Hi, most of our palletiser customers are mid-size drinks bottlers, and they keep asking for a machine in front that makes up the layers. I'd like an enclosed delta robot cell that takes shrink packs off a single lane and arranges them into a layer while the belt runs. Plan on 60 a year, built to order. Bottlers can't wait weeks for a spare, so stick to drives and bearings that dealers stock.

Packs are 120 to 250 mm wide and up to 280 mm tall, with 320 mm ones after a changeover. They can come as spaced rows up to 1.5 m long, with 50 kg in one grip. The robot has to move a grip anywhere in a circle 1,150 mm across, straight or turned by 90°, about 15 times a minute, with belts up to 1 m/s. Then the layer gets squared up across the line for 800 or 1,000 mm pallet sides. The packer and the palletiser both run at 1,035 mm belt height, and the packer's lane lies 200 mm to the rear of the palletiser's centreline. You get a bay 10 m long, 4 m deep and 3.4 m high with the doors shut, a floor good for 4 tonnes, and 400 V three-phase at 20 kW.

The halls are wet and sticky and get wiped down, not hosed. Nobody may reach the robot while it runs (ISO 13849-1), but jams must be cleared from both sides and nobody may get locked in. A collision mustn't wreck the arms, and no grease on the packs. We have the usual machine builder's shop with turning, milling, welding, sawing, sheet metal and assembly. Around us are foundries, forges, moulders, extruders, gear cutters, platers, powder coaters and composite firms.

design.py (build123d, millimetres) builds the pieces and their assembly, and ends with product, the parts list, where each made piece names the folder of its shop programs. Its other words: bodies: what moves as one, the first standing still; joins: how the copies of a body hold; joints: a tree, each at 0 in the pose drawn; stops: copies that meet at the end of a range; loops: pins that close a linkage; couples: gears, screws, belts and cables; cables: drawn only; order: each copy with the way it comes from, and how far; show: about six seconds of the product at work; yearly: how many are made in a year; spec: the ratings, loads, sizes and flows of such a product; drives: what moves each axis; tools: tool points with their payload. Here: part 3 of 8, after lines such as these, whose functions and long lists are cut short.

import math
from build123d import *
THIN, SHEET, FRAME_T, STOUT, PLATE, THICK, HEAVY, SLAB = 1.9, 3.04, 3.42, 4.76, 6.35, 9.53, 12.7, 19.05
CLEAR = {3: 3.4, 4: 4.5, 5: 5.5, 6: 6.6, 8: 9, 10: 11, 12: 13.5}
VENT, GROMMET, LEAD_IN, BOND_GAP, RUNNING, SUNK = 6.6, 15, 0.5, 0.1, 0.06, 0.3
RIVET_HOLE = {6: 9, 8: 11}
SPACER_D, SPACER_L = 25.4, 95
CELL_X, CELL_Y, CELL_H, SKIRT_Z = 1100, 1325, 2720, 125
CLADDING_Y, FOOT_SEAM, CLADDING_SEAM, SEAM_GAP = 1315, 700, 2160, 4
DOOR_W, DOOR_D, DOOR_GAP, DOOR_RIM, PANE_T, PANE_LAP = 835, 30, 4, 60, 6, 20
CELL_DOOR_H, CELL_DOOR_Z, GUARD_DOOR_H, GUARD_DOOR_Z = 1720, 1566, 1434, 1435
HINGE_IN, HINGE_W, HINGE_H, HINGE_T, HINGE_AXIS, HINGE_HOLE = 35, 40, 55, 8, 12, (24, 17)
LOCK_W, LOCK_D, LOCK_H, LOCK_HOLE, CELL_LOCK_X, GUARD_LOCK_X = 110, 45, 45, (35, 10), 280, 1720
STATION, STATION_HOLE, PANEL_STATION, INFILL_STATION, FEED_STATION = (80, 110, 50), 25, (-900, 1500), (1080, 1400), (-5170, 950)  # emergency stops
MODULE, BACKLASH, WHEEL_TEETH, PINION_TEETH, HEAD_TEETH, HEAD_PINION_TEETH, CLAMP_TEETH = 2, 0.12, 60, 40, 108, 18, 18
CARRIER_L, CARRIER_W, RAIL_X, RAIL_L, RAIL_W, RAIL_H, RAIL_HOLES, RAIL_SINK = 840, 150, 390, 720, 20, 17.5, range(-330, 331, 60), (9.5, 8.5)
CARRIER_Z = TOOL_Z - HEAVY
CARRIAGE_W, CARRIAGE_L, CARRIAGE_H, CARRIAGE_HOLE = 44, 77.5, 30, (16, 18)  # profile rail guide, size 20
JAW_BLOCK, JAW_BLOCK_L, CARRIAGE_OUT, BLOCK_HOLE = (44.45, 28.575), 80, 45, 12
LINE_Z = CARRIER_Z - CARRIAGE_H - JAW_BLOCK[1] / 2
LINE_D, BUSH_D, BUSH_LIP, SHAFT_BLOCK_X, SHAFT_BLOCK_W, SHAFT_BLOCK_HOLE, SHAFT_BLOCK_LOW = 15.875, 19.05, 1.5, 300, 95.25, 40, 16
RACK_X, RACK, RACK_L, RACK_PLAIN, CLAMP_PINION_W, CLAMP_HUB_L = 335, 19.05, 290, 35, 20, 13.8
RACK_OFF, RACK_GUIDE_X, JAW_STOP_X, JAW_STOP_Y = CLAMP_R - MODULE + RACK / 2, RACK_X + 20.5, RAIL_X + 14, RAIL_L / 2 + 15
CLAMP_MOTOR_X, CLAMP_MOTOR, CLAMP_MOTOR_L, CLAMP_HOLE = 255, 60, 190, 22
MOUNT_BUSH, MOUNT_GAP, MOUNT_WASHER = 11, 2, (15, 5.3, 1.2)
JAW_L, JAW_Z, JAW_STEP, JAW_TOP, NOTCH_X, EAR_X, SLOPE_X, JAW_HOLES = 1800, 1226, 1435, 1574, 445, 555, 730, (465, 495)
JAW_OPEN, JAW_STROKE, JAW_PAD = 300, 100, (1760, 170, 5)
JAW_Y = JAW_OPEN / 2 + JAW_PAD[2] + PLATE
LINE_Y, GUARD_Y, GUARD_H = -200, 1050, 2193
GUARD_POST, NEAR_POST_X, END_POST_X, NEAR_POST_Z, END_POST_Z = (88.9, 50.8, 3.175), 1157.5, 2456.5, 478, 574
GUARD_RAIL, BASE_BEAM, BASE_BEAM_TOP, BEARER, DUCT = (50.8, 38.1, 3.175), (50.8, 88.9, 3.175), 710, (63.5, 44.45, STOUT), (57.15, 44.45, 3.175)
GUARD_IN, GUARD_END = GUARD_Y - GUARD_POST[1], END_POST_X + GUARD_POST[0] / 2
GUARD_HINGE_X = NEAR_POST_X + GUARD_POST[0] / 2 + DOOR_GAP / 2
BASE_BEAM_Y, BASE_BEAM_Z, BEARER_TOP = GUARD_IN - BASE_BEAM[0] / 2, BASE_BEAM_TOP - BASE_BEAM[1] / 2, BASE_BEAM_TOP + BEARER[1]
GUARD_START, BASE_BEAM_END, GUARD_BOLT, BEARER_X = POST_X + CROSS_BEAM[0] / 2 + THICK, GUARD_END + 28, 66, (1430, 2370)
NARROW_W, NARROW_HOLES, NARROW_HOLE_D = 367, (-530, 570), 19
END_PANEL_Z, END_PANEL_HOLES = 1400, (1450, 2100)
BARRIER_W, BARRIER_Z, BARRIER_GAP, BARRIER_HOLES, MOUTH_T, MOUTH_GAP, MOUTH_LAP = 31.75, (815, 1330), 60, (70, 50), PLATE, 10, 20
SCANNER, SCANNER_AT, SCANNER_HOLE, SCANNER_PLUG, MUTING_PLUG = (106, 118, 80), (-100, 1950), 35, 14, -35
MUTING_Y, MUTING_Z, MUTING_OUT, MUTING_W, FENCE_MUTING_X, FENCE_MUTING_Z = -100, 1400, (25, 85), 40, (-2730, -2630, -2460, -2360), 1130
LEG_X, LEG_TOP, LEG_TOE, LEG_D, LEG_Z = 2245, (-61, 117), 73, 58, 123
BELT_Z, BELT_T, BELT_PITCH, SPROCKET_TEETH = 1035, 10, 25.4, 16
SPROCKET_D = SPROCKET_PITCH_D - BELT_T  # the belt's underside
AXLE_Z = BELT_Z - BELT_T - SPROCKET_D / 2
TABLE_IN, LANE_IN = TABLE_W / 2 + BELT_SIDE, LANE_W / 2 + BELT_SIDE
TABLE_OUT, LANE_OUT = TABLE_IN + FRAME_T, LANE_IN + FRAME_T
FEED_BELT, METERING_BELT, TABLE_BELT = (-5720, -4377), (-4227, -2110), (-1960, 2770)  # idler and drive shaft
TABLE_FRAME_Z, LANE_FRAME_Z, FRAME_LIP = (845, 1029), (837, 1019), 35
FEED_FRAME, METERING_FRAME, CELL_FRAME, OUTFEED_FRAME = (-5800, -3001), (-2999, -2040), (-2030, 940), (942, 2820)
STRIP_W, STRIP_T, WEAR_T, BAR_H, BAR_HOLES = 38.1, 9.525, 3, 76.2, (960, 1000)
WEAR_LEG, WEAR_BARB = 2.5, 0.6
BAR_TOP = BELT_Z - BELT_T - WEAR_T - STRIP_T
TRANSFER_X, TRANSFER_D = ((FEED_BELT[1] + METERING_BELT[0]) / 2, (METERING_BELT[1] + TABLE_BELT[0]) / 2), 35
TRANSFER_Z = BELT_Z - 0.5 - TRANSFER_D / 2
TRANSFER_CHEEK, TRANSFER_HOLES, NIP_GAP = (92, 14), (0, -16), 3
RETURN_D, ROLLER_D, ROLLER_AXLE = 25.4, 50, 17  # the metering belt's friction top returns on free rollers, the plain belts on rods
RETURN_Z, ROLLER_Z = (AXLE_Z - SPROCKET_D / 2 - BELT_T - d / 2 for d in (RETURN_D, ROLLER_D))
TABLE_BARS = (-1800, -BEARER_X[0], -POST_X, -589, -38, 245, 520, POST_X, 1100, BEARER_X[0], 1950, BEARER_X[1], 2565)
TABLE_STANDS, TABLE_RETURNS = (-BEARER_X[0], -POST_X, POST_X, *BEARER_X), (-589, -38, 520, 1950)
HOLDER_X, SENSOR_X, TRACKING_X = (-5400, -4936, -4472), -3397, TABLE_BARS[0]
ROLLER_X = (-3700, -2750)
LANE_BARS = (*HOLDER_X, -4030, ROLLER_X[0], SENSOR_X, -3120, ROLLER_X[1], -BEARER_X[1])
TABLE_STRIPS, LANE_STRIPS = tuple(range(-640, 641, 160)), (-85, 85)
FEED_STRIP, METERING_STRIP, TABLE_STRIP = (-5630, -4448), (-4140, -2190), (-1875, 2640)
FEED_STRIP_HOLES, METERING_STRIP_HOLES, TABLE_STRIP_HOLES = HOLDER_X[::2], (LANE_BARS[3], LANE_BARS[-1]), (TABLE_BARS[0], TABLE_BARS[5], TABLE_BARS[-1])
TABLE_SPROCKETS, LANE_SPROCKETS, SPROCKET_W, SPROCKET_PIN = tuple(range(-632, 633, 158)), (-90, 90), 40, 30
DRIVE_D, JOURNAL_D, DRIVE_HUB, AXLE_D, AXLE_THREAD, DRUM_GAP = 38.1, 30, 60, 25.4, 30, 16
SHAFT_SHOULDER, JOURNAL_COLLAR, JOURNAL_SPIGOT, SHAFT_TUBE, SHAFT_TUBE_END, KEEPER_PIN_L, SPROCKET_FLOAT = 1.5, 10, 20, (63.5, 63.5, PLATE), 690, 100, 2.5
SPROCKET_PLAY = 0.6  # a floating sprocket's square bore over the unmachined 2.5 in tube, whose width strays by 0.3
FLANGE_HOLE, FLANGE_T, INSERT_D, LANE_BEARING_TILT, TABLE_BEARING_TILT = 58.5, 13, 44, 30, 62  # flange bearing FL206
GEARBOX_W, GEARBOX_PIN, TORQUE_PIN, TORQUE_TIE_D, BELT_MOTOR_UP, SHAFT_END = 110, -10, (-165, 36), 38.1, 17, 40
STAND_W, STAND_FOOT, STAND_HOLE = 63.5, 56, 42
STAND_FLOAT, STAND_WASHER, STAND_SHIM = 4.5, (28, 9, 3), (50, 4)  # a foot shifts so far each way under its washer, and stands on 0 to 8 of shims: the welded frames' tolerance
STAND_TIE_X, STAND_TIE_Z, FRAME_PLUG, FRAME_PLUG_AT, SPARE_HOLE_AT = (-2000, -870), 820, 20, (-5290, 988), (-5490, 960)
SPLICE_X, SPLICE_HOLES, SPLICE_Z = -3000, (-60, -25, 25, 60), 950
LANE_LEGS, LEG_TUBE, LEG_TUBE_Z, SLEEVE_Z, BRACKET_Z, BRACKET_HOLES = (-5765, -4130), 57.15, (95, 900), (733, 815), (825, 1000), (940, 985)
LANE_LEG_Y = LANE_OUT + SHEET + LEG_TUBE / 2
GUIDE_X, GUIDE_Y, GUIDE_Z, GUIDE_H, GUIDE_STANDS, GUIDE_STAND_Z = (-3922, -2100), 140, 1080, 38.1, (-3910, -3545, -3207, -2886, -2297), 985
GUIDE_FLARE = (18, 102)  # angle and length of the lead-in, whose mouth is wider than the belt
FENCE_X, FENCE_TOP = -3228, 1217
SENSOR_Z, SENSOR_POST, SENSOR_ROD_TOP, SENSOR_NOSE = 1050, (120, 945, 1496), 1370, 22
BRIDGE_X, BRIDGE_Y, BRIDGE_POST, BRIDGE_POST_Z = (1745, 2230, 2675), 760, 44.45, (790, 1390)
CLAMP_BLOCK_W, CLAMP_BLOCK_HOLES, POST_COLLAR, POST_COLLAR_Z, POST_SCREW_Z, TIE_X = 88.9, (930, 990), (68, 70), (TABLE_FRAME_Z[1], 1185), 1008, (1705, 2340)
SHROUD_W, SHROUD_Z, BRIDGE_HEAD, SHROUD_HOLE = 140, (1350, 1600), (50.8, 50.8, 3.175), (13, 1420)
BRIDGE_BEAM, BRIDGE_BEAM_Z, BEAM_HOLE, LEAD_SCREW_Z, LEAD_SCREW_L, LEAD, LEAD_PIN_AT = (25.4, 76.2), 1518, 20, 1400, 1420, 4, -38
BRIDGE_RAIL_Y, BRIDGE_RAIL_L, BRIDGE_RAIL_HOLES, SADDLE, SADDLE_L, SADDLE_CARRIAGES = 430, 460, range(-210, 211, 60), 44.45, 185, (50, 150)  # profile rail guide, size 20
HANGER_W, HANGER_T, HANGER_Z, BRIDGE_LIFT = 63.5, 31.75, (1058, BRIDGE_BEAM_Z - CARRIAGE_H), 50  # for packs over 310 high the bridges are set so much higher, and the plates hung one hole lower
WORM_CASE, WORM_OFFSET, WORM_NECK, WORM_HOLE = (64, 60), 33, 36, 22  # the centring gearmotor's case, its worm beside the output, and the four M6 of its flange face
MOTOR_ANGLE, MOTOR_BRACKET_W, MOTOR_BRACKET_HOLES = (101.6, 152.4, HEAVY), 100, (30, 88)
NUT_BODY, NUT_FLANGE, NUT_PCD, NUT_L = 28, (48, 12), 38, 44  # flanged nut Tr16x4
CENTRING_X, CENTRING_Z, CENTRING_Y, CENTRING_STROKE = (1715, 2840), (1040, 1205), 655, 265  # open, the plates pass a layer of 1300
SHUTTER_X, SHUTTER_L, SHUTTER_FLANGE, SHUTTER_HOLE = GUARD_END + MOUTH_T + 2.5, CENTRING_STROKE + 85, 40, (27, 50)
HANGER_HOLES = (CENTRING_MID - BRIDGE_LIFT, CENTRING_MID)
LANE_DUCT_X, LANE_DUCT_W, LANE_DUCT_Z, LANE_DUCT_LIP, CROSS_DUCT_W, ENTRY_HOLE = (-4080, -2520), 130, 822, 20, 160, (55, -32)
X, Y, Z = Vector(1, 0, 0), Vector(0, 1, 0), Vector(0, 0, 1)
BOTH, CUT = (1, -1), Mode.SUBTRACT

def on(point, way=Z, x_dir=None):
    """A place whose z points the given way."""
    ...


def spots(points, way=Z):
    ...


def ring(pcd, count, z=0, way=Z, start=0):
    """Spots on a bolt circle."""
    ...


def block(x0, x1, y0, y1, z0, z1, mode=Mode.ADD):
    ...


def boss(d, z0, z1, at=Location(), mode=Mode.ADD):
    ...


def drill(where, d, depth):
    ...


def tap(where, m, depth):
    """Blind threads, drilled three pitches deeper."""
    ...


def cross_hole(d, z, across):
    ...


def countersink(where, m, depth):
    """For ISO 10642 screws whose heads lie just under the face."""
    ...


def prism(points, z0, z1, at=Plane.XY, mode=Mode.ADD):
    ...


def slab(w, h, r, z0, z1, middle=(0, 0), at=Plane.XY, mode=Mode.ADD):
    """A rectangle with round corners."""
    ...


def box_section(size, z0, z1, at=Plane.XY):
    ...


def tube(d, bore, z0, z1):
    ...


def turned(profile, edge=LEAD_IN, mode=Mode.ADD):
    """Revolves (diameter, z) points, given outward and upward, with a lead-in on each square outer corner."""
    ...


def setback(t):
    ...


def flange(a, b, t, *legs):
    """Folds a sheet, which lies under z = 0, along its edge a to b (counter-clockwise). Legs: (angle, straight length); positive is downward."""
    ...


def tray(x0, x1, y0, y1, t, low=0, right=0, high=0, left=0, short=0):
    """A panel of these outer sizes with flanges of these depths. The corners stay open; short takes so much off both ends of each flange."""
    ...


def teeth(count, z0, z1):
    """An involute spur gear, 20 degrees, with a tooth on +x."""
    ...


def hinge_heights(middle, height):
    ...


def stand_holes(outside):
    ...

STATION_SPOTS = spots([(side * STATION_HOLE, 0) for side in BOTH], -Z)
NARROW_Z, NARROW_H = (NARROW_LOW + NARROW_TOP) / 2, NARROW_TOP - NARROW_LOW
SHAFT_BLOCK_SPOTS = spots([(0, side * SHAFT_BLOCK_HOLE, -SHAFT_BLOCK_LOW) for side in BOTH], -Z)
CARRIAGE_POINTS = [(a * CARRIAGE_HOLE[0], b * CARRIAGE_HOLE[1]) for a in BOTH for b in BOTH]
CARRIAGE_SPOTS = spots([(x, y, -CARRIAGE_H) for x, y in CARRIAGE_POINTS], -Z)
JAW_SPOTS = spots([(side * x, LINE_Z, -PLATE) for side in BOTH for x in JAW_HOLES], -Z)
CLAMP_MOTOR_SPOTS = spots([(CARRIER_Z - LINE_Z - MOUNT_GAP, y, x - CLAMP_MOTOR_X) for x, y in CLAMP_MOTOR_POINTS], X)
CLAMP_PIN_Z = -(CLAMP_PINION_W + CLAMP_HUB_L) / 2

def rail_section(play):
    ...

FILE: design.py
def make_carriage():
    with BuildPart() as carriage:
        block(-CARRIAGE_W / 2, CARRIAGE_W / 2, -CARRIAGE_L / 2, CARRIAGE_L / 2, -CARRIAGE_H, -4.6)
        prism(rail_section(0.03), -CARRIAGE_L / 2, CARRIAGE_L / 2, Plane.XZ, CUT)
        drill(CARRIAGE_SPOTS, 5, 7.5)
    return carriage.part


def make_jaw_block():
    w, h = JAW_BLOCK
    with BuildPart() as part:
        block(-w / 2, w / 2, -JAW_BLOCK_L, 0, -h / 2, h / 2)
        drill(spots([(x, y - CARRIAGE_OUT, h / 2) for x, y in CARRIAGE_POINTS]), CLEAR[5], h)
        tap(spots([(side * BLOCK_HOLE, 0, 0) for side in BOTH], Y), 8, 15)
    return part.part


def make_jaw_link():
    inner, step, outer = RACK_X - 14, RACK_X + 18, JAW_HOLES[1] + 15
    with BuildPart() as link:
        prism([(inner, 0), (step, -10), (step + 12, -20), (outer, -20), (outer, 20), (step + 16, 20), (step, RACK_OFF + 14), (inner, RACK_OFF + 14)], -HEAVY / 2, HEAVY / 2)
        drill(spots([(RACK_X, RACK_OFF, HEAVY / 2), *[(RAIL_X + side * BLOCK_HOLE, 0, HEAVY / 2) for side in BOTH]]), CLEAR[8], HEAVY)
        drill(spots([(x, 0, HEAVY / 2) for x in JAW_HOLES]), 8, HEAVY)
    return link.part


def make_jaw():
    low = JAW_Z + setback(PLATE)
    half = [(JAW_L / 2, low), (JAW_L / 2, JAW_STEP), (SLOPE_X, JAW_STEP), (EAR_X, JAW_TOP), (NOTCH_X, JAW_TOP), (NOTCH_X, JAW_STEP)]
    with BuildPart() as jaw:
        prism(half + [(-x, z) for x, z in half[::-1]], -PLATE, 0)
        fillet([e for e in jaw.edges().filter_by(Axis.Z) if e.center().Y > low + 1], 8)
        flange((-JAW_L / 2, low), (JAW_L / 2, low), PLATE, (-90, 40))
        drill(JAW_SPOTS, CLEAR[8], PLATE)
    return jaw.part


def make_jaw_pad():
    with BuildPart() as pad:
        slab(*JAW_PAD[:2], 15, -JAW_PAD[2], 0)
    return pad.part


def rack_gaps():
    step = math.pi * MODULE
    return [JAW_Y + k * step for k in range(math.ceil((RACK_PLAIN - JAW_Y) / step), math.floor((RACK_L - 4 - JAW_Y) / step) + 1)]


def make_rack():
    level, flank = RACK / 2 - MODULE, math.tan(math.radians(20))
    half = lambda z: math.pi * MODULE / 4 + BACKLASH / 2 + (z - level) * flank
    gap = [(-half(RACK / 2), RACK / 2), (-half(level - 1.25 * MODULE), level - 1.25 * MODULE)]
    gap += [(-y, z) for y, z in gap[::-1]]
    with BuildPart() as rack:
        prism([(0, RACK / 2), *[(at + y, z) for at in rack_gaps() for y, z in gap], (RACK_L, RACK / 2), (RACK_L, -RACK / 2), (0, -RACK / 2)], -RACK / 2, RACK / 2, Plane.YZ)
        tap([on((0, 0, 0), -Y)], 8, 20)
    return rack.part


def make_rack_guide():
    inner, throat, outer, back, top = RACK_X - 10, RACK_X + 11, RACK_X + 30, RACK_OFF + RACK / 2 + 0.35, CARRIER_Z - LINE_Z
    with BuildPart() as guide:  # keeps both racks in mesh
        prism([(inner, -back - 14), (outer, -back - 14), (outer, top), (inner, top), (inner, back), (throat, back), (throat, -back), (inner, -back)], -HEAVY / 2, HEAVY / 2)
        tap([on((RACK_GUIDE_X, top, 0), Y)], 6, 20)
    return guide.part


def make_clamp_pinion():
    half = CLAMP_PINION_W / 2
    with BuildPart() as pinion:
        teeth(CLAMP_TEETH, -half, half)
        boss(28, -half - CLAMP_HUB_L, -half)
        boss(LINE_D + 0.03, -half - CLAMP_HUB_L, half, mode=CUT)
        chamfer([e for e in pinion.edges().filter_by(GeomType.CIRCLE) if e.radius < 14.1 and abs(e.center().Z + half) > 1], LEAD_IN)
        cross_hole(5, CLAMP_PIN_Z, 28)
    return pinion.part


CLAMP_PINS = (-RACK_X - CLAMP_PIN_Z, CLAMP_MOTOR_X - CLAMP_MOTOR / 2 - 8, RACK_X + CLAMP_PIN_Z)


def make_line_shaft():
    with BuildPart() as shaft:
        boss(LINE_D, -RACK_X - CLAMP_PINION_W / 2, RACK_X + CLAMP_PINION_W / 2)
        for z in CLAMP_PINS:
            cross_hole(5, z, LINE_D)
    return shaft.part


def make_shaft_block():
    with BuildPart() as part:
        block(-SLAB / 2, SLAB / 2, -SHAFT_BLOCK_W / 2, SHAFT_BLOCK_W / 2, -SHAFT_BLOCK_LOW, CARRIER_Z - LINE_Z)
        cross_hole(BUSH_D, 0, SLAB)
        drill(SHAFT_BLOCK_SPOTS, CLEAR[6], SHAFT_BLOCK_LOW + CARRIER_Z - LINE_Z)
    return part.part


def make_shaft_bush():
    bore, body = LINE_D + RUNNING, BUSH_D + 0.04
    with BuildPart() as bush:
        turned([(bore, -SLAB / 2), (body, -SLAB / 2), (body, SLAB / 2), (25.4, SLAB / 2), (25.4, SLAB / 2 + BUSH_LIP), (bore, SLAB / 2 + BUSH_LIP)], 0)
    return bush.part


def hollow_output(d, bore, z0, z1, play=0, mode=Mode.ADD):
    """The hollow shaft of a gearmotor with its wheel; with play, its room in the case."""
    middle = (z0 + z1) / 2
    turned([(bore, z0), (d + play, z0), (d + play, middle - 8 - play), (d + 16 + play, middle - 8 - play), (d + 16 + play, middle + 8 + play), (d + play, middle + 8 + play), (d + play, z1), (bore, z1)], 0, mode)


def make_clamp_motor():
    half = CLAMP_MOTOR / 2
    with BuildPart() as motor:  # z along the line shaft, x upward
        block(-half, CARRIER_Z - LINE_Z - MOUNT_GAP, -half, half, -half, half)
        slab(CLAMP_MOTOR - 4, CLAMP_MOTOR - 4, 8, half, CLAMP_MOTOR_L, at=Plane.XZ)
        hollow_output(26, 0, -half, half, RUNNING, CUT)
        drill(CLAMP_MOTOR_SPOTS, 5, 12)
    return motor.part


def make_motor_bush():
    """The gearmotor rides on the line shaft; four of these take its torque and let it follow the shaft."""
    with BuildPart() as bush:
        turned([(CLEAR[5], -HEAVY - MOUNT_GAP), (16, -HEAVY - MOUNT_GAP), (16, -HEAVY), (MOUNT_BUSH, -HEAVY), (MOUNT_BUSH, 0), (CLEAR[5], 0)], 0)
    return bush.part


def make_clamp_output():
    half = CLAMP_MOTOR / 2
    with BuildPart() as shaft:
        hollow_output(26, LINE_D + 0.03, -half, half)
        tube(28, LINE_D + 0.03, -half - 15, -half - 0.5)
        tube(26, LINE_D + 0.03, -half - 1, -half)
        cross_hole(5, CLAMP_PINS[1] - CLAMP_MOTOR_X, 28)
    return shaft.part


# ---------------------------------------------------------------- guards: x along the line, y from its middle

TOP_RAIL_X = (NEAR_POST_X + GUARD_POST[0] / 2, END_POST_X - GUARD_POST[0] / 2)
WINDOW_X = TOP_RAIL_X[1] - NARROW_W + DOOR_RIM
GUARD_FLANGE_SPOTS = spots([(0, side * GUARD_BOLT, 0) for side in BOTH])
SCANNER_SPOTS = spots([(side * SCANNER_HOLE, 0) for side in BOTH], -Z)
SCANNER_PLUGS, MUTING_SPOTS = spots([(0, 0), (0, MUTING_PLUG)]), spots([(x, 0) for x in MUTING_OUT])
END_PANEL_SPOTS = spots([(side * (GUARD_Y - GUARD_POST[1] / 2), z, 0) for side in BOTH for z in END_PANEL_HOLES])


def make_base_beam():
    with BuildPart() as beam:
        box_section(BASE_BEAM, GUARD_START, BASE_BEAM_END, Plane.YZ)
    return beam.part


def make_guard_flange():
    with BuildPart() as plate:
        slab(63.5, 2 * GUARD_BOLT + 34, 8, -THICK, 0)
        drill(GUARD_FLANGE_SPOTS, CLEAR[8], THICK)
    return plate.part


def make_bearer():
    with BuildPart() as bearer:
        box_section(BEARER, -GUARD_IN, GUARD_IN, Plane.XZ)
        drill(spots([(0, y, BEARER[1] / 2) for y in stand_holes(TABLE_OUT) + [LINE_Y + y for y in stand_holes(LANE_OUT)]]), RIVET_HOLE[8], BEARER[2])
    return bearer.part


def make_near_post():
    with BuildPart() as post:
        box_section(GUARD_POST, NEAR_POST_Z, GUARD_H)
        for side in BOTH:
            drill(spots([(GUARD_HINGE_X - NEAR_POST_X - HINGE_HOLE[0], side * GUARD_POST[1] / 2, z) for z in hinge_heights(GUARD_DOOR_Z, GUARD_DOOR_H)], side * Y), RIVET_HOLE[6], GUARD_POST[2])
    return post.part


def make_end_post():
    w, d, wall = GUARD_POST
    with BuildPart() as post:
        box_section(GUARD_POST, END_POST_Z, GUARD_H)
        drill(spots([(-w / 2, side * (d / 2 - NARROW_HOLE_D), NARROW_Z - side * z) for side in BOTH for z in NARROW_HOLES], -X), RIVET_HOLE[6], wall)
        drill(spots([(w / 2, 0, z) for z in END_PANEL_HOLES], X), RIVET_HOLE[6], wall)
    return post.part


def make_post_plug():
    w, d, wall = GUARD_POST
    with BuildPart() as plug:
        slab(w, d, 1.5 * wall, -THIN, 0)
    return plug.part


def make_duct():
    with BuildPart() as duct:
        box_section(DUCT, SKIRT_Z, NEAR_POST_Z - THIN)
    return duct.part


def make_top_rail():
    w, h, wall = GUARD_RAIL
    with BuildPart() as rail:
        box_section(GUARD_RAIL, *TOP_RAIL_X, Plane.YZ)
        for side in BOTH:
            drill(spots([(GUARD_LOCK_X + end * LOCK_HOLE[0], side * (DOOR_D + LOCK_HOLE[1] - w / 2), -h / 2) for end in BOTH], -Z), RIVET_HOLE[6], wall)
            drill(spots([(WINDOW_X, side * (NARROW_HOLE_D - w / 2), -h / 2)], -Z), RIVET_HOLE[6], wall)
    return rail.part


def make_cross_rail():
    with BuildPart() as rail:
        box_section(GUARD_RAIL, -GUARD_IN, GUARD_IN, Plane.XZ)
        drill(spots([(0, 0, -GUARD_RAIL[1] / 2)], -Z), VENT, GUARD_RAIL[2])
    return rail.part


def make_lock_pad():
    with BuildPart() as pad:
        slab(120, 36, 6, -THICK, 0)
    return pad.part

def make_guard_leg(hand):
    s, knee = setback(SHEET), BASE_BEAM_TOP - BASE_BEAM[1] - 3
    left, right = sorted(hand * x for x in LEG_TOP)
    corners = [Vector(s - LEG_TOE / 2, LEG_Z), Vector(LEG_TOE / 2 - s, LEG_Z), Vector(right - s, knee), Vector(right - s, BASE_BEAM_TOP), Vector(left + s, BASE_BEAM_TOP), Vector(left + s, knee)]
    with BuildPart() as leg:
        prism(corners, -SHEET, 0)
        flange(corners[1] + (corners[2] - corners[1]).normalized() * 2, corners[2], SHEET, (90, LEG_D - s))
        flange(corners[5], corners[0] + (corners[5] - corners[0]).normalized() * 2, SHEET, (90, LEG_D - s))
    return leg.part


def make_right_leg():
    return make_guard_leg(1)


def make_left_leg():
    return make_guard_leg(-1)


def make_leg_plate():
    with BuildPart() as plate:
        slab(LEG_TOE, LEG_D, 4, -THICK, 0)
        drill([Location()], 16, THICK)
    return plate.part


def make_end_panel():
    with BuildPart() as panel:
        tray(-GUARD_Y, GUARD_Y, END_PANEL_Z, GUARD_H - GUARD_RAIL[1] - 2, THIN, low=32, high=32, short=60)
        drill(END_PANEL_SPOTS + [Pos(*SCANNER_AT, -THIN) * spot for spot in SCANNER_SPOTS], CLEAR[6], THIN)
        drill([Pos(*PANEL_STATION, -THIN) * spot for spot in STATION_SPOTS], CLEAR[6], THIN)
        drill([Pos(SCANNER_AT) * spot for spot in SCANNER_PLUGS], GROMMET, THIN)
    return panel.part


def make_scanner():
    """Its field stands upright and covers the open mouth down to the belt. While four muting sensors follow a pack or a layer through it, just that outline is left out."""
    w, h, d = SCANNER
    with BuildPart() as scanner:
        slab(w, h, 14, 0, d - 36)
        turned([(0, d - 36), (70, d - 36), (88, d - 8), (88, d), (0, d)], 0)
        for spot in SCANNER_PLUGS:
            boss(12, -SCANNER_PLUG, 0, spot)
        drill(SCANNER_SPOTS, 6, 12)
    return scanner.part


def make_muting_plate():
    with BuildPart() as plate:
        block(0, MUTING_OUT[1] + MUTING_W / 2, -MUTING_W / 2, MUTING_W / 2, -STOUT, 0)
        fillet(plate.edges().filter_by(Axis.Z).group_by(Axis.X)[-1], 12)
        drill(MUTING_SPOTS, 12, STOUT)
    return plate.part


def make_guard_floor():
    with BuildPart() as floor:
        tray(GUARD_START + 2, GUARD_END, 1, GUARD_IN - BASE_BEAM[0], THIN, low=30, right=30, high=30, left=30)
    return floor.part


# Beside the belts, clear panes on two bars close each mouth; these are the widths from the post to the side frame.
LONG_MOUTH, SHORT_MOUTH, OUTFEED_MOUTH = GUARD_IN - LINE_Y - LANE_OUT, GUARD_IN + LINE_Y - LANE_OUT, GUARD_IN - TABLE_OUT


def barrier_holes(free):
    """Two screws in a long bar, one in a short one."""
    return (BARRIER_HOLES[0], round(free - BARRIER_GAP) - BARRIER_HOLES[1])[free == OUTFEED_MOUTH:]


def make_barrier(free):
    with BuildPart() as bar:
        block(0, round(free - BARRIER_GAP), -BARRIER_W / 2, BARRIER_W / 2, -BARRIER_W, 0)
        tap(spots([(x, 0) for x in barrier_holes(free)]), 6, 14)
    return bar.part


def make_long_barrier():
    return make_barrier(LONG_MOUTH)


def make_short_barrier():
    return make_barrier(SHORT_MOUTH)


def make_outfeed_barrier():
    return make_barrier(OUTFEED_MOUTH)


def make_mouth_pane(free, *notches):
    """x from the post toward the belt, y upward."""
    with BuildPart() as pane:
        block(-MOUTH_LAP, round(free - MOUTH_GAP), BASE_BEAM_TOP + 1, END_PANEL_Z - SEAM_GAP, -MOUTH_T / 2, MOUTH_T / 2)
        for start, low, high in notches:
            slab(2 * (free - start), high - low, 8, -MOUTH_T / 2, MOUTH_T / 2, (free, (low + high) / 2), mode=CUT)
        drill(spots([(x, z, MOUTH_T / 2) for x in barrier_holes(free) for z in BARRIER_Z]), 8.5, MOUTH_T)
    return pane.part


def make_long_pane():
    return make_mouth_pane(LONG_MOUTH)


def make_short_pane():
    return make_mouth_pane(SHORT_MOUTH, (SHORT_MOUTH - LANE_DUCT_W - 6, BARRIER_Z[0] + 22, LANE_DUCT_Z + 60))  # for the cables


def make_outfeed_pane():
    return make_mouth_pane(OUTFEED_MOUTH)


def make_motor_pane():
    return make_mouth_pane(OUTFEED_MOUTH, (OUTFEED_MOUTH - SPACER_L - GEARBOX_W, AXLE_Z + BELT_MOTOR_UP - 54, AXLE_Z + BELT_MOTOR_UP + 54))  # for the belt's motor


# ---------------------------------------------------------------- belt tables

def bearing_points(tilt):
    return [Vector(side * FLANGE_HOLE, 0).rotate(Axis.Z, tilt) for side in BOTH]


def conveyor_holes(belts, bars, returns, tilt, side):
    """What both conveyors have in their side frames: {diameter: [(x, z), ...]}."""
    bearings = [(drive + p.X, AXLE_Z + p.Y) for _, drive in belts for p in bearing_points(tilt)]
    ties = [(drive + TORQUE_PIN[0], AXLE_Z - TORQUE_PIN[1]) for _, drive in belts]
    return {
        CLEAR[8]: [(x, z) for x in bars for z in BAR_HOLES] + [(x, RETURN_Z) for x in returns],
        CLEAR[10]: [(idler, AXLE_Z) for idler, _ in belts] + bearings + ties * (side < 0),
        CLEAR[12]: ties * (side > 0),
        DRIVE_D + 4: [(drive, AXLE_Z) for _, drive in belts],
    }


def lane_holes(side):
    holes = conveyor_holes((FEED_BELT, METERING_BELT), LANE_BARS, HOLDER_X, LANE_BEARING_TILT, side)
    holes[CLEAR[8]] += [(SPLICE_X + x, SPLICE_Z) for x in SPLICE_HOLES] + [(x, ROLLER_Z) for x in ROLLER_X]
    holes[CLEAR[6]] = [(x + hole, TRANSFER_Z) for x in TRANSFER_X for hole in TRANSFER_HOLES]
    holes[CLEAR[6]] += [(FEED_STATION[0] + end * STATION_HOLE, FEED_STATION[1]) for end in BOTH if side > 0]
    holes[CLEAR[8]] += [SPARE_HOLE_AT] * (side < 0)
    holes[FRAME_PLUG] = [FRAME_PLUG_AT] * (side < 0)
    holes[RIVET_HOLE[8]] += [(x, z) for x in LANE_LEGS for z in BRACKET_HOLES] + [(x, GUIDE_STAND_Z) for x in GUIDE_STANDS]
    return holes


def table_holes(side):
    holes = conveyor_holes((TABLE_BELT,), TABLE_BARS, TABLE_RETURNS, TABLE_BEARING_TILT, side)
    holes[CLEAR[8]] += [(x, z) for x in BRIDGE_X for z in CLAMP_BLOCK_HOLES]
    return holes


def make_side_frame(span, heights, holes, side, ear=None):
    """Seen from outside. side: -1 toward the operator, 1 on the service side. The ear carries a transfer roller."""
    with BuildPart() as frame:
        tray(*sorted(-side * x for x in span), *heights, FRAME_T, low=FRAME_LIP)
        if ear:
            slab(60, 24, 11, -FRAME_T, 0, (-side * (ear - 18), TRANSFER_Z))
        for d, points in holes.items():
            if here := [(-side * x, z) for x, z in points if span[0] < x < span[1] or x == ear]:
                drill(spots(here), d, FRAME_T)
    return frame.part


def make_front_feed_frame():
    return make_side_frame(FEED_FRAME, LANE_FRAME_Z, lane_holes(-1), -1, TRANSFER_X[0])


def make_rear_feed_frame():
    return make_side_frame(FEED_FRAME, LANE_FRAME_Z, lane_holes(1), 1, TRANSFER_X[0])


def make_front_metering_frame():
    return make_side_frame(METERING_FRAME, LANE_FRAME_Z, lane_holes(-1), -1, TRANSFER_X[1])


def make_rear_metering_frame():
    return make_side_frame(METERING_FRAME, LANE_FRAME_Z, lane_holes(1), 1, TRANSFER_X[1])


def make_front_cell_frame():
    return make_side_frame(CELL_FRAME, TABLE_FRAME_Z, table_holes(-1), -1)


def make_rear_cell_frame():
    return make_side_frame(CELL_FRAME, TABLE_FRAME_Z, table_holes(1), 1)


def make_front_outfeed_frame():
    return make_side_frame(OUTFEED_FRAME, TABLE_FRAME_Z, table_holes(-1), -1)


def make_rear_outfeed_frame():
    return make_side_frame(OUTFEED_FRAME, TABLE_FRAME_Z, table_holes(1), 1)


def make_splice():
    with BuildPart() as plate:
        slab(160, 60, 8, -THICK, 0)
        drill(spots([(x, 0) for x in SPLICE_HOLES]), 8, THICK)
    return plate.part


def make_cross_bar(inside, strips):
    with BuildPart() as bar:
        block(-SLAB / 2, SLAB / 2, -inside, inside, BAR_TOP - BAR_H, BAR_TOP)
        tap([on((0, side * inside, z), side * Y) for side in BOTH for z in BAR_HOLES], 8, 30)
        tap(spots([(0, y, BAR_TOP) for y in strips]), 6, 15)
    return bar.part


def make_table_bar():
    return make_cross_bar(TABLE_IN, TABLE_STRIPS)


def make_lane_bar():
    return make_cross_bar(LANE_IN, LANE_STRIPS)


def make_tie_rod(d, half, ends=(8, 8)):
    with BuildPart() as rod:
        boss(d, -half, half)
        for side, m in zip(BOTH, ends):
            tap([on((0, 0, side * half), side * Z)], m, 30)
    return rod.part


def make_table_tie():
    """A gearmotor's torque arm is bolted through its spacer into this bar, which takes the moment to both side frames."""
    return make_tie_rod(TORQUE_TIE_D, TABLE_IN, (12, 10))


def make_lane_tie():
    return make_tie_rod(TORQUE_TIE_D, LANE_IN, (12, 10))


def make_torque_spacer():
    with BuildPart() as spacer:
        tube(TORQUE_TIE_D, CLEAR[12], 0, SPACER_L)
    return spacer.part


def make_table_return():
    return make_tie_rod(RETURN_D, TABLE_IN)


def make_lane_return():
    return make_tie_rod(RETURN_D, LANE_IN)


def make_belt_strip(span, holes):
    with BuildPart() as strip:
        block(*span, -STRIP_W / 2, STRIP_W / 2, -STRIP_T, 0)
        countersink(spots([(x, 0) for x in holes]), 6, STRIP_T)
    return strip.part


def make_wear_strip(span, bars):
    """Clips over a steel strip. Its barbs are cut away at each cross bar: closely at the first, which holds it against the belt, and with room to grow at the others."""
    half, low = STRIP_W / 2 + BOND_GAP, -STRIP_T - WEAR_LEG
    side = [(0, WEAR_T), (half + WEAR_LEG, WEAR_T), (half + WEAR_LEG, low), (half + BOND_GAP, low), (STRIP_W / 2 - WEAR_BARB, -STRIP_T), (half, -STRIP_T), (half, 0), (0, 0)]
    with BuildPart() as strip:
        prism(side[1:-1] + [(-y, z) for y, z in side[-2:0:-1]], *span, Plane.YZ)
        for k, x in enumerate(x for x in bars if span[0] < x < span[1]):
            reach = SLAB / 2 + (20 if k else 0.5)
            block(x - reach, x + reach, -STRIP_W, STRIP_W, low, 1 - STRIP_T, CUT)
    return strip.part


def make_feed_strip():
    return make_belt_strip(FEED_STRIP, FEED_STRIP_HOLES)


def make_metering_strip():
    return make_belt_strip(METERING_STRIP, METERING_STRIP_HOLES)


def make_table_strip():
    return make_belt_strip(TABLE_STRIP, TABLE_STRIP_HOLES)


STAND_Z = BEARER_TOP + STAND_SHIM[1]
STAND_FOOT_SPOT = on((0, STAND_Z + PLATE, STAND_HOLE), Y, X)


def make_stand():
    half, low = STAND_W / 2, STAND_Z + setback(PLATE)
    with BuildPart() as stand:
        block(-half, half, low, BAR_HOLES[1] + 18, -PLATE, 0)
        flange((-half, low), (half, low), PLATE, (-90, STAND_FOOT))
        drill(spots([(0, z) for z in BAR_HOLES]), CLEAR[8], PLATE)
        drill([STAND_FOOT_SPOT], 8 + 2 * STAND_FLOAT, PLATE)
    return stand.part


def make_stand_shim():
    w, t = STAND_SHIM
    with BuildPart() as shims:
        slab(w, w, 4, 0, t)
        slab(w + 12, 12, 5.9, 0, t, (w / 2, 0), mode=CUT)
    return shims.part


def make_stand_tie():
    with BuildPart() as tie:
        tube(BRIDGE_POST, BRIDGE_POST - PLATE, *STAND_TIE_X)
    return tie.part


def make_frame_plug():
    """Its slotted skirt snaps behind the sheet."""
    d, barb, low = FRAME_PLUG - 0.1, FRAME_PLUG + 0.8, -FRAME_T - 0.1
    with BuildPart() as plug:
        turned([(0, 0), (d - 2, 0), (d - 2, low - 3), (d - 0.8, low - 3), (barb, low), (d, low), (d, 0), (FRAME_PLUG + 6, 0), (FRAME_PLUG + 4, 2), (0, 2)], 0)
        for angle in (0, 60, 120):
            with Locations(Rot(0, 0, angle)):
                Box(2 * FRAME_PLUG, 3, 3 - low, align=(Align.CENTER, Align.CENTER, Align.MAX), mode=CUT)
    return plug.part


def make_bar_holder():
    with BuildPart() as holder:
        slab(28, BAR_HOLES[1] - RETURN_Z + 28, 12, -PLATE, 0, (0, (BAR_HOLES[1] + RETURN_Z) / 2))
        slab(52, 70, 12, -PLATE, 0, (0, 945))
        slab(14, 36, 6.5, -PLATE, 0, (0, 922), mode=CUT)
        drill(spots([(0, z) for z in (*BAR_HOLES, RETURN_Z)]), CLEAR[8], PLATE)
    return holder.part


def make_belt(span, width):
    length = span[1] - span[0]
    with BuildPart() as belt:  # its hinges, the pockets that the teeth drive and the sag of the return run, which tensions it, aren't drawn
        with BuildSketch(Plane.XZ):
            SlotCenterToCenter(length, SPROCKET_D + 2 * BELT_T)
            SlotCenterToCenter(length, SPROCKET_D, mode=CUT)
            with Locations((0, SPROCKET_D / 2 + BELT_T)):
                with GridLocations(BELT_PITCH, 0, int(length / BELT_PITCH), 1):
                    Rectangle(5, BELT_T, mode=CUT)
        extrude(amount=width / 2, both=True)
    return belt.part


def sprocket_disc():
    with BuildSketch(Plane.XY.offset(-SPROCKET_W / 2)) as outline:
        Circle(SPROCKET_D / 2)
        with PolarLocations(SPROCKET_D / 2, SPROCKET_TEETH, 180 / SPROCKET_TEETH):
            Circle(7, mode=CUT)
    extrude(outline.sketch, SPROCKET_W, dir=Z)


def make_sprocket():
    with BuildPart() as sprocket:
        sprocket_disc()
        boss(DRIVE_HUB, SPROCKET_W / 2, SPROCKET_PIN + 12)
        boss(DRIVE_D + 0.1, -SPROCKET_W / 2, SPROCKET_PIN + 12, mode=CUT)
        cross_hole(8, SPROCKET_PIN, DRIVE_HUB)
    return sprocket.part


def make_table_sprocket():
    w, h, wall = SHAFT_TUBE
    with BuildPart() as sprocket:
        sprocket_disc()
        boss(KEEPER_PIN_L, SPROCKET_W / 2, SPROCKET_PIN + 12)
        slab(w + SPROCKET_PLAY, h + SPROCKET_PLAY, wall, -SPROCKET_W / 2, SPROCKET_PIN + 12, mode=CUT)
        cross_hole(8, SPROCKET_PIN, KEEPER_PIN_L)
    return sprocket.part


def make_lane_shaft():
    near, far, shoulder = -LANE_OUT - SHAFT_END, LANE_OUT + SPACER_L + GEARBOX_W, LANE_OUT + SHAFT_SHOULDER
    with BuildPart() as shaft:
        turned([(0, near), (JOURNAL_D, near), (JOURNAL_D, -shoulder), (DRIVE_D, -shoulder), (DRIVE_D, shoulder), (JOURNAL_D, shoulder), (JOURNAL_D, far), (0, far)])
        for z in [y + SPROCKET_PIN for y in LANE_SPROCKETS] + [LANE_OUT + SPACER_L + GEARBOX_PIN]:
            cross_hole(8, z, DRIVE_D)
    return shaft.part


def make_table_shaft():
    with BuildPart() as shaft:  # a square tube with welded journals, which the belt's peak pull bows by 0.8
        box_section(SHAFT_TUBE, -SHAFT_TUBE_END, SHAFT_TUBE_END)
        for y in TABLE_SPROCKETS:  # only the middle sprocket is pinned fast; the others' pins have room to follow the belt as it grows
            cross_hole(8 + 2 * SPROCKET_FLOAT * bool(y), y + SPROCKET_PIN, SHAFT_TUBE[0])
    return shaft.part


def journal_profile(length):
    """A journal that stands on the tube's end, and reaches so far past the side frame."""
    collar, spigot = SHAFT_TUBE[0], SHAFT_TUBE[0] - 2 * (SHAFT_TUBE[2] + BOND_GAP)
    shoulder, end = (TABLE_OUT + past - SHAFT_TUBE_END for past in (SHAFT_SHOULDER, length))
    return [(0, -JOURNAL_SPIGOT), (spigot, -JOURNAL_SPIGOT), (spigot, 0), (collar, 0), (collar, JOURNAL_COLLAR), (DRIVE_D, JOURNAL_COLLAR), (DRIVE_D, shoulder), (JOURNAL_D, shoulder), (JOURNAL_D, end), (0, end)]


def make_end_journal():
    with BuildPart() as journal:
        turned(journal_profile(SHAFT_END))
    return journal.part


def make_drive_journal():
    with BuildPart() as journal:
        turned(journal_profile(SPACER_L + GEARBOX_W))
        cross_hole(8, TABLE_OUT + SPACER_L + GEARBOX_PIN - SHAFT_TUBE_END, JOURNAL_D)
    return journal.part


def axle_ends(inside):
    return [on((0, 0, side * inside), side * Z) for side in BOTH]


def make_idler_axle(inside, d=AXLE_D, m=10):
    collar = inside - DRUM_GAP + 0.1
    with BuildPart() as axle:
        turned([(0, -inside), (d + 8, -inside), (d + 8, -collar), (d, -collar), (d, collar), (d + 8, collar), (d + 8, inside), (0, inside)], 0)
        drill(axle_ends(inside), m, AXLE_THREAD)
    return axle.part


TRANSFER_SPOTS = [on((x, 0, side * LANE_IN), side * Z) for side, x in ((-1, TRANSFER_HOLES[0]), (-1, TRANSFER_HOLES[1]), (1, TRANSFER_HOLES[1]))]


def make_transfer_axle():
    """The motor's axle, with two cheeks and a finger guard in each valley. The roller is driven with the belts, so that it draws nothing in; its lead leaves the axle on the service side."""
    (w, t), rise = TRANSFER_CHEEK, TRANSFER_Z - AXLE_Z
    with BuildPart() as axle:  # y downward
        block(-w / 2, w / 2, 1.5 - TRANSFER_D / 2, 14, -LANE_IN, LANE_IN)
        for side in BOTH:
            boss(SPROCKET_D + 2 * (BELT_T + NIP_GAP), -LANE_IN, LANE_IN, Pos(side * (METERING_BELT[0] - TRANSFER_X[0]), rise), CUT)
        boss(TRANSFER_D + 2 * NIP_GAP, t - LANE_IN, LANE_IN - t, mode=CUT)
        collar = LANE_IN - DRUM_GAP + 0.1
        turned([(0, -LANE_IN), (22, -LANE_IN), (22, -collar), (14, -collar), (14, collar), (22, collar), (22, LANE_IN), (0, LANE_IN)], 0)
        drill(TRANSFER_SPOTS, 6, t)
    return axle.part


def make_idler_drum(inside, d=SPROCKET_D, axle=AXLE_D):
    end, bore = inside - DRUM_GAP, axle + RUNNING
    with BuildPart() as drum:
        turned([(bore, -end), (d, -end), (d, end), (bore, end), (bore, end - 20), (d - 8, end - 20), (d - 8, 20 - end), (bore, 20 - end)], 0)
    return drum.part


FLANGE_SPOTS, INSERT_SPOT = spots([(side * FLANGE_HOLE, 0, FLANGE_T) for side in BOTH]), on((0, 0, SHAFT_END - 6), -Y)


def insert_ring(bore, play, mode):
    d = INSERT_D + play
    turned([(bore, 2), (d, 2), (d, 9 - play), (62 + play, 9 - play), (62 + play, 25 + play), (d, 25 + play), (d, SHAFT_END), (bore, SHAFT_END)], 0, mode)


def make_flange_bearing(capped):
    top = SHAFT_END + 6
    with BuildPart() as housing:
        with BuildSketch():
            Ellipse(FLANGE_HOLE + 15, 40)
        extrude(amount=FLANGE_T)
        turned([(0, FLANGE_T), (78, FLANGE_T), (74, top - 6), (62, top), (0, top)], 0)
        boss(INSERT_D + RUNNING, 0, top - 3 * capped, mode=CUT)
        insert_ring(0, RUNNING, CUT)
        drill(FLANGE_SPOTS, 10, FLANGE_T)
        boss(CLEAR[6], 0, 42, INSERT_SPOT, CUT)
    return housing.part


def make_bearing_insert():
    with BuildPart() as insert:
        insert_ring(JOURNAL_D + 0.02, 0, Mode.ADD)
        boss(6, 0, INSERT_D, INSERT_SPOT, CUT)
    return insert.part


def make_belt_motor():
    with BuildPart() as motor:
        slab(120, 110, 14, 0, GEARBOX_W)
        prism([(-55, -20), (TORQUE_PIN[0] - 20, TORQUE_PIN[1] - 20), (TORQUE_PIN[0] - 20, TORQUE_PIN[1] + 20), (-50, 50)], 0, 10)
        slab(86, 86, 14, -290, -60, (-BELT_MOTOR_UP, 60), Plane.YZ)
        hollow_output(DRIVE_HUB, 0, 0, GEARBOX_W, RUNNING, CUT)
        drill(spots([(*TORQUE_PIN, 10)]), CLEAR[12], 10)
    return motor.part


def make_belt_output():
    with BuildPart() as shaft:
        hollow_output(DRIVE_HUB, JOURNAL_D + 0.05, 0, GEARBOX_W)
        tube(DRIVE_HUB, JOURNAL_D + 0.05, 2 * GEARBOX_PIN, 0)
        cross_hole(8, GEARBOX_PIN, DRIVE_HUB)
    return shaft.part


# ---------------------------------------------------------------- infeed legs, guides and sensors

SLEEVE_D = 69.85
BRACKET_SPOTS = spots([(0, z, -SHEET) for z in BRACKET_HOLES], -Z)
GUIDE_SPOTS = spots([(x, 0) for x in GUIDE_STANDS])
FENCE_SPOTS = spots([(x, FENCE_MUTING_Z, -SHEET) for x in FENCE_MUTING_X], -Z)


def make_leg_tube():
    with BuildPart() as leg:
        tube(LEG_TUBE, LEG_TUBE - PLATE, *LEG_TUBE_Z)
    return leg.part


def make_tube_cap(d):
    ribs = d - PLATE + 0.04
    with BuildPart() as cap:
        turned([(0, 0), (ribs - 6, 0), (ribs - 6, -15), (ribs - 2, -15), (ribs, -12), (ribs, 0), (d - 1, 0), (d - 3, 3), (0, 3)], 0)
    return cap.part


def make_leg_plug():
    with BuildPart() as plug:
        tube(LEG_TUBE, 16, -THICK, 0)
    return plug.part


def make_leg_sleeve():
    with BuildPart() as sleeve:
        tube(SLEEVE_D, LEG_TUBE + 0.2, *SLEEVE_Z)
    return sleeve.part


def make_leg_brace():
    half, middle = LANE_LEG_Y - SLEEVE_D / 2, sum(SLEEVE_Z) / 2
    with BuildPart() as brace:
        block(-PLATE / 2, PLATE / 2, -half, half, middle - 25.4, middle + 25.4)
    return brace.part


def make_leg_bracket():
    half = LEG_TUBE / 2 + SHEET + 0.1
    with BuildPart() as bracket:
        tray(-half, half, *BRACKET_Z, SHEET, left=48, right=48)
        drill(BRACKET_SPOTS, CLEAR[8], SHEET)
    return bracket.part


def make_guide_rail():
    with BuildPart() as rail:
        block(*GUIDE_X, -GUIDE_H / 2, GUIDE_H / 2, -PLATE, 0)
        flange((GUIDE_X[0], GUIDE_H / 2), (GUIDE_X[0], -GUIDE_H / 2), PLATE, GUIDE_FLARE)
        countersink(GUIDE_SPOTS, 6, PLATE)
    return rail.part


def make_rail_stand():
    reach = GUIDE_Y + PLATE - LANE_OUT
    with BuildPart() as stand:
        slab(34, 50, 6, 0, 8, (0, GUIDE_STAND_Z + 8))
        block(-9, 9, GUIDE_STAND_Z + 16, 1022, 8, 44)
        boss(14, reach, 21, Pos(0, GUIDE_Z))
        boss(12, 1022, GUIDE_Z, on((0, 0, 15), Y))
        drill(spots([(0, GUIDE_STAND_Z, 8)]), CLEAR[8], 8)
        drill(spots([(0, GUIDE_Z, reach)], -Z), 6, 14)
    return stand.part


def make_rail_clamp():
    with BuildPart() as clamp:
        boss(26, 1022, 1105, on((0, 0, 34), Y))
        boss(40, 1105, 1125, on((0, 0, 34), Y))
        boss(30, 47, 75, Pos(0, GUIDE_Z))
        boss(12, 40, 47, Pos(0, GUIDE_Z))
    return clamp.part


def make_fence():
    with BuildPart() as fence:
        tray(FENCE_X, GUIDE_X[1], GUIDE_Z + 9, FENCE_TOP, SHEET, high=25)
        drill(FENCE_SPOTS, 12, SHEET)  # M12 x 1 for the muting sensors
    return fence.part


def make_sensor_holder(w, top):
    low = SENSOR_POST[1]
    with BuildPart() as post:
        slab(w, top - low, 10, -HEAVY, 0, (0, (top + low) / 2))
        drill(spots([(0, z) for z in BAR_HOLES]), CLEAR[8], HEAVY)
        drill(spots([(0, SENSOR_Z)]), 12.5, HEAVY)
    return post.part


def make_sensor_post():
    return make_sensor_holder(SENSOR_POST[0], SENSOR_POST[2])


def make_sensor_rod():
    return make_sensor_holder(40, SENSOR_ROD_TOP)


def make_tracking_holder():
    return make_sensor_holder(40, SENSOR_Z + 22)


def make_sensor():
    with BuildPart() as sensor:
        turned([(0, -SENSOR_NOSE), (12, -SENSOR_NOSE), (12, 0), (30, 0), (30, 40), (12, 40), (12, 50), (0, 50)], 0)
    return sensor.part


# ---------------------------------------------------------------- centring bridges

HEAD_IN, HEAD_OUT = BRIDGE_Y - BRIDGE_HEAD[1] / 2, BRIDGE_Y + BRIDGE_HEAD[1] / 2
SHROUD_SPOTS = [on((side * (HEAD_OUT + THIN), SHROUD_HOLE[1], SHROUD_HOLE[0] - SHROUD_W / 2), side * X) for side in BOTH]
CLAMP_BLOCK_D = 2 * (BRIDGE_Y - TABLE_OUT) - 6
POST_SCREW_SPOT = on((CLAMP_BLOCK_W / 2, 0, POST_SCREW_Z), X)
BEAM_HOLES_Z = [BRIDGE_BEAM_Z + BRIDGE_BEAM[1] / 2 + row * BEAM_HOLE for row in BOTH]
SADDLE_POINTS = [(a * BLOCK_HOLE, HANGER_Z[1] - SADDLE / 2 + b * BLOCK_HOLE) for a in BOTH for b in BOTH]
SADDLE_SPOTS = spots([(x, out + y, HANGER_Z[1] - SADDLE) for out in SADDLE_CARRIAGES for x, y in CARRIAGE_POINTS], -Z)
HANGER_SPOTS = spots([(x, -HANGER_T, z) for x, z in SADDLE_POINTS], -Y)
NUT_SEAT, NUT_SPOTS = on((0, 0, LEAD_SCREW_Z), Y, Z), ring(NUT_PCD, 3)
WORM_POINTS, WORM_DROP = [(a * WORM_HOLE, b * WORM_HOLE) for a in BOTH for b in BOTH], BRIDGE_BEAM_Z - LEAD_SCREW_Z
WORM_SPOTS, MOTOR_BRACKET_SPOTS = spots([(x, y, WORM_CASE[1] / 2) for x, y in WORM_POINTS]), spots([(0, y, HEAVY) for y in MOTOR_BRACKET_HOLES])
SHUTTER_SPOTS = spots([(SHEET, row * SHUTTER_HOLE[1], -SHUTTER_HOLE[0]) for row in BOTH], X)


def make_clamp_block():
    with BuildPart() as part:
        slab(CLAMP_BLOCK_W, CLAMP_BLOCK_D, 10, *TABLE_FRAME_Z, (0, BRIDGE_Y - TABLE_OUT - CLAMP_BLOCK_D / 2))
        boss(BRIDGE_POST + 0.1, *TABLE_FRAME_Z, mode=CUT)
        drill(spots([(0, BRIDGE_Y - TABLE_OUT, z) for z in CLAMP_BLOCK_HOLES], Y), 8, 18)
        drill([POST_SCREW_SPOT], 10, 30)
    return part.part


def make_bridge_post():
    with BuildPart() as post:
        tube(BRIDGE_POST, BRIDGE_POST - PLATE, *BRIDGE_POST_Z)
    return post.part


def make_post_collar():
    (d, h), bore = POST_COLLAR, BRIDGE_POST + 0.2
    with BuildPart() as collar:
        turned([(bore, 0), (d - 12, 0), (d, 14), (d, h - 14), (d - 12, h), (bore, h)])
    return collar.part


def make_tie_bar():
    with BuildPart() as bar:
        block(*TIE_X, -THICK / 2, THICK / 2, -12.7, 12.7)
    return bar.part


def make_bridge_head():
    w, d, wall = BRIDGE_HEAD
    with BuildPart() as head:
        box_section(BRIDGE_HEAD, SHROUD_Z[0], SHROUD_Z[1] - THIN)
        drill(spots([(0, d / 2, z) for z in BEAM_HOLES_Z], Y), CLEAR[8], wall)
        drill(spots([(0, -d / 2, z) for z in BEAM_HOLES_Z], -Y), 20, wall)
        drill(spots([(side * SHROUD_HOLE[0], -d / 2, SHROUD_HOLE[1]) for side in BOTH], -Y), RIVET_HOLE[6], wall)
    return head.part


def shroud():
    depth = SHROUD_W / 2 - 0.5
    tray(-HEAD_OUT - THIN, HEAD_OUT + THIN, *SHROUD_Z, THIN, right=depth, high=depth, left=depth)
    drill(SHROUD_SPOTS, CLEAR[6], THIN)


def make_shroud():
    with BuildPart() as half:
        shroud()
    return half.part


def make_notched_shroud():
    room = WORM_NECK / 2 + 3
    with BuildPart() as half:
        shroud()
        block(-room, room, SHROUD_Z[1] - THIN, SHROUD_Z[1], -SHROUD_W / 2, WORM_OFFSET + room - SHROUD_W / 2, CUT)
    return half.part


def make_bridge_beam():
    (w, h), low = BRIDGE_BEAM, BRIDGE_BEAM_Z
    with BuildPart() as beam:
        block(-w / 2, w / 2, -HEAD_IN, HEAD_IN, low, low + h)
        tap([on((0, side * HEAD_IN, z), side * Y) for side in BOTH for z in BEAM_HOLES_Z], 8, 24)
        tap(spots([(0, side * BRIDGE_RAIL_Y + y, low) for side in BOTH for y in BRIDGE_RAIL_HOLES], -Z), 5, 13)
        tap(spots([(0, -WORM_CASE[1] / 2 - y, low) for y in MOTOR_BRACKET_HOLES], -Z), 8, 20)
    return beam.part


def make_saddle():
    """Takes a hanger's moment to two carriages 100 apart: 2 kN on each at the drive's rated torque, and 5.5 kN at its peak."""
    with BuildPart() as saddle:
        block(-SADDLE / 2, SADDLE / 2, 0, SADDLE_L, HANGER_Z[1] - SADDLE, HANGER_Z[1])
        drill(SADDLE_SPOTS, CLEAR[5], SADDLE)
        tap(spots([(x, 0, z) for x, z in SADDLE_POINTS], -Y), 8, 20)
    return saddle.part


def make_hanger():
    with BuildPart() as hanger:
        block(-HANGER_W / 2, HANGER_W / 2, -HANGER_T, 0, *HANGER_Z)
        drill(HANGER_SPOTS, CLEAR[8], HANGER_T)
        drill([NUT_SEAT], NUT_BODY + 1, HANGER_T)  # the nut finds its place on the lead screw before its flange is screwed tight
        tap([NUT_SEAT * spot for spot in NUT_SPOTS], 5, 15)
        tap(spots([(0, 0, z) for z in HANGER_HOLES], Y), 6, 15)
    return hanger.part


def make_motor_bracket():
    """A length of angle, upside down: its short leg lies under the beam, and its long leg takes the gearmotor's torque and the lead screw's thrust."""
    (short, long, t), half = MOTOR_ANGLE, MOTOR_BRACKET_W / 2
    with BuildPart() as bracket:
        prism([(0, 0), (short, 0), (short, t), (t, t), (t, long), (0, long)], -half, half, Plane.YZ)
        drill(MOTOR_BRACKET_SPOTS, CLEAR[8], t)
        drill([on((0, t, WORM_DROP), Y)], 22, t)
        drill(spots([(x, t, WORM_DROP + z) for x, z in WORM_POINTS], Y), CLEAR[6], t)
    return bracket.part


def make_lead_nut():
    (d, t), bore = NUT_FLANGE, 16 + RUNNING
    with BuildPart() as nut:
        tube(d, bore, 0, t)
        tube(NUT_BODY, bore, t - NUT_L, 0)
        drill(ring(NUT_PCD, 6, t), 6, t)
    return nut.part


def make_centring_plate():
    with BuildPart() as plate:
        slab(CENTRING_X[1] - CENTRING_X[0], CENTRING_Z[1] - CENTRING_Z[0], 8, -HEAVY, 0, (sum(CENTRING_X) / 2, 0))
        countersink(spots([(x, row * BRIDGE_LIFT) for x in BRIDGE_X for row in (-1, 0, 1)]), 6, HEAVY)
        drill(spots([(SHUTTER_X + SHUTTER_HOLE[0], row * SHUTTER_HOLE[1]) for row in BOTH]), 6, HEAVY)
    return plate.part

def make_shutter():
    """Rides on a centring plate's back and slides along the pane: at every setting it closes the part of the mouth that the plate hides from the scanner."""
    half = (CENTRING_Z[1] - CENTRING_Z[0]) / 2
    with BuildPart() as shutter:
        tray(0, SHUTTER_L, -half, half, SHEET, left=SHUTTER_FLANGE)
        drill(SHUTTER_SPOTS, CLEAR[6], SHEET)
    return shutter.part


def make_lead_screw():
    with BuildPart() as screw:
        boss(16, -LEAD_SCREW_L / 2, LEAD_SCREW_L / 2)
        cross_hole(5, LEAD_PIN_AT, 16)
    return screw.part
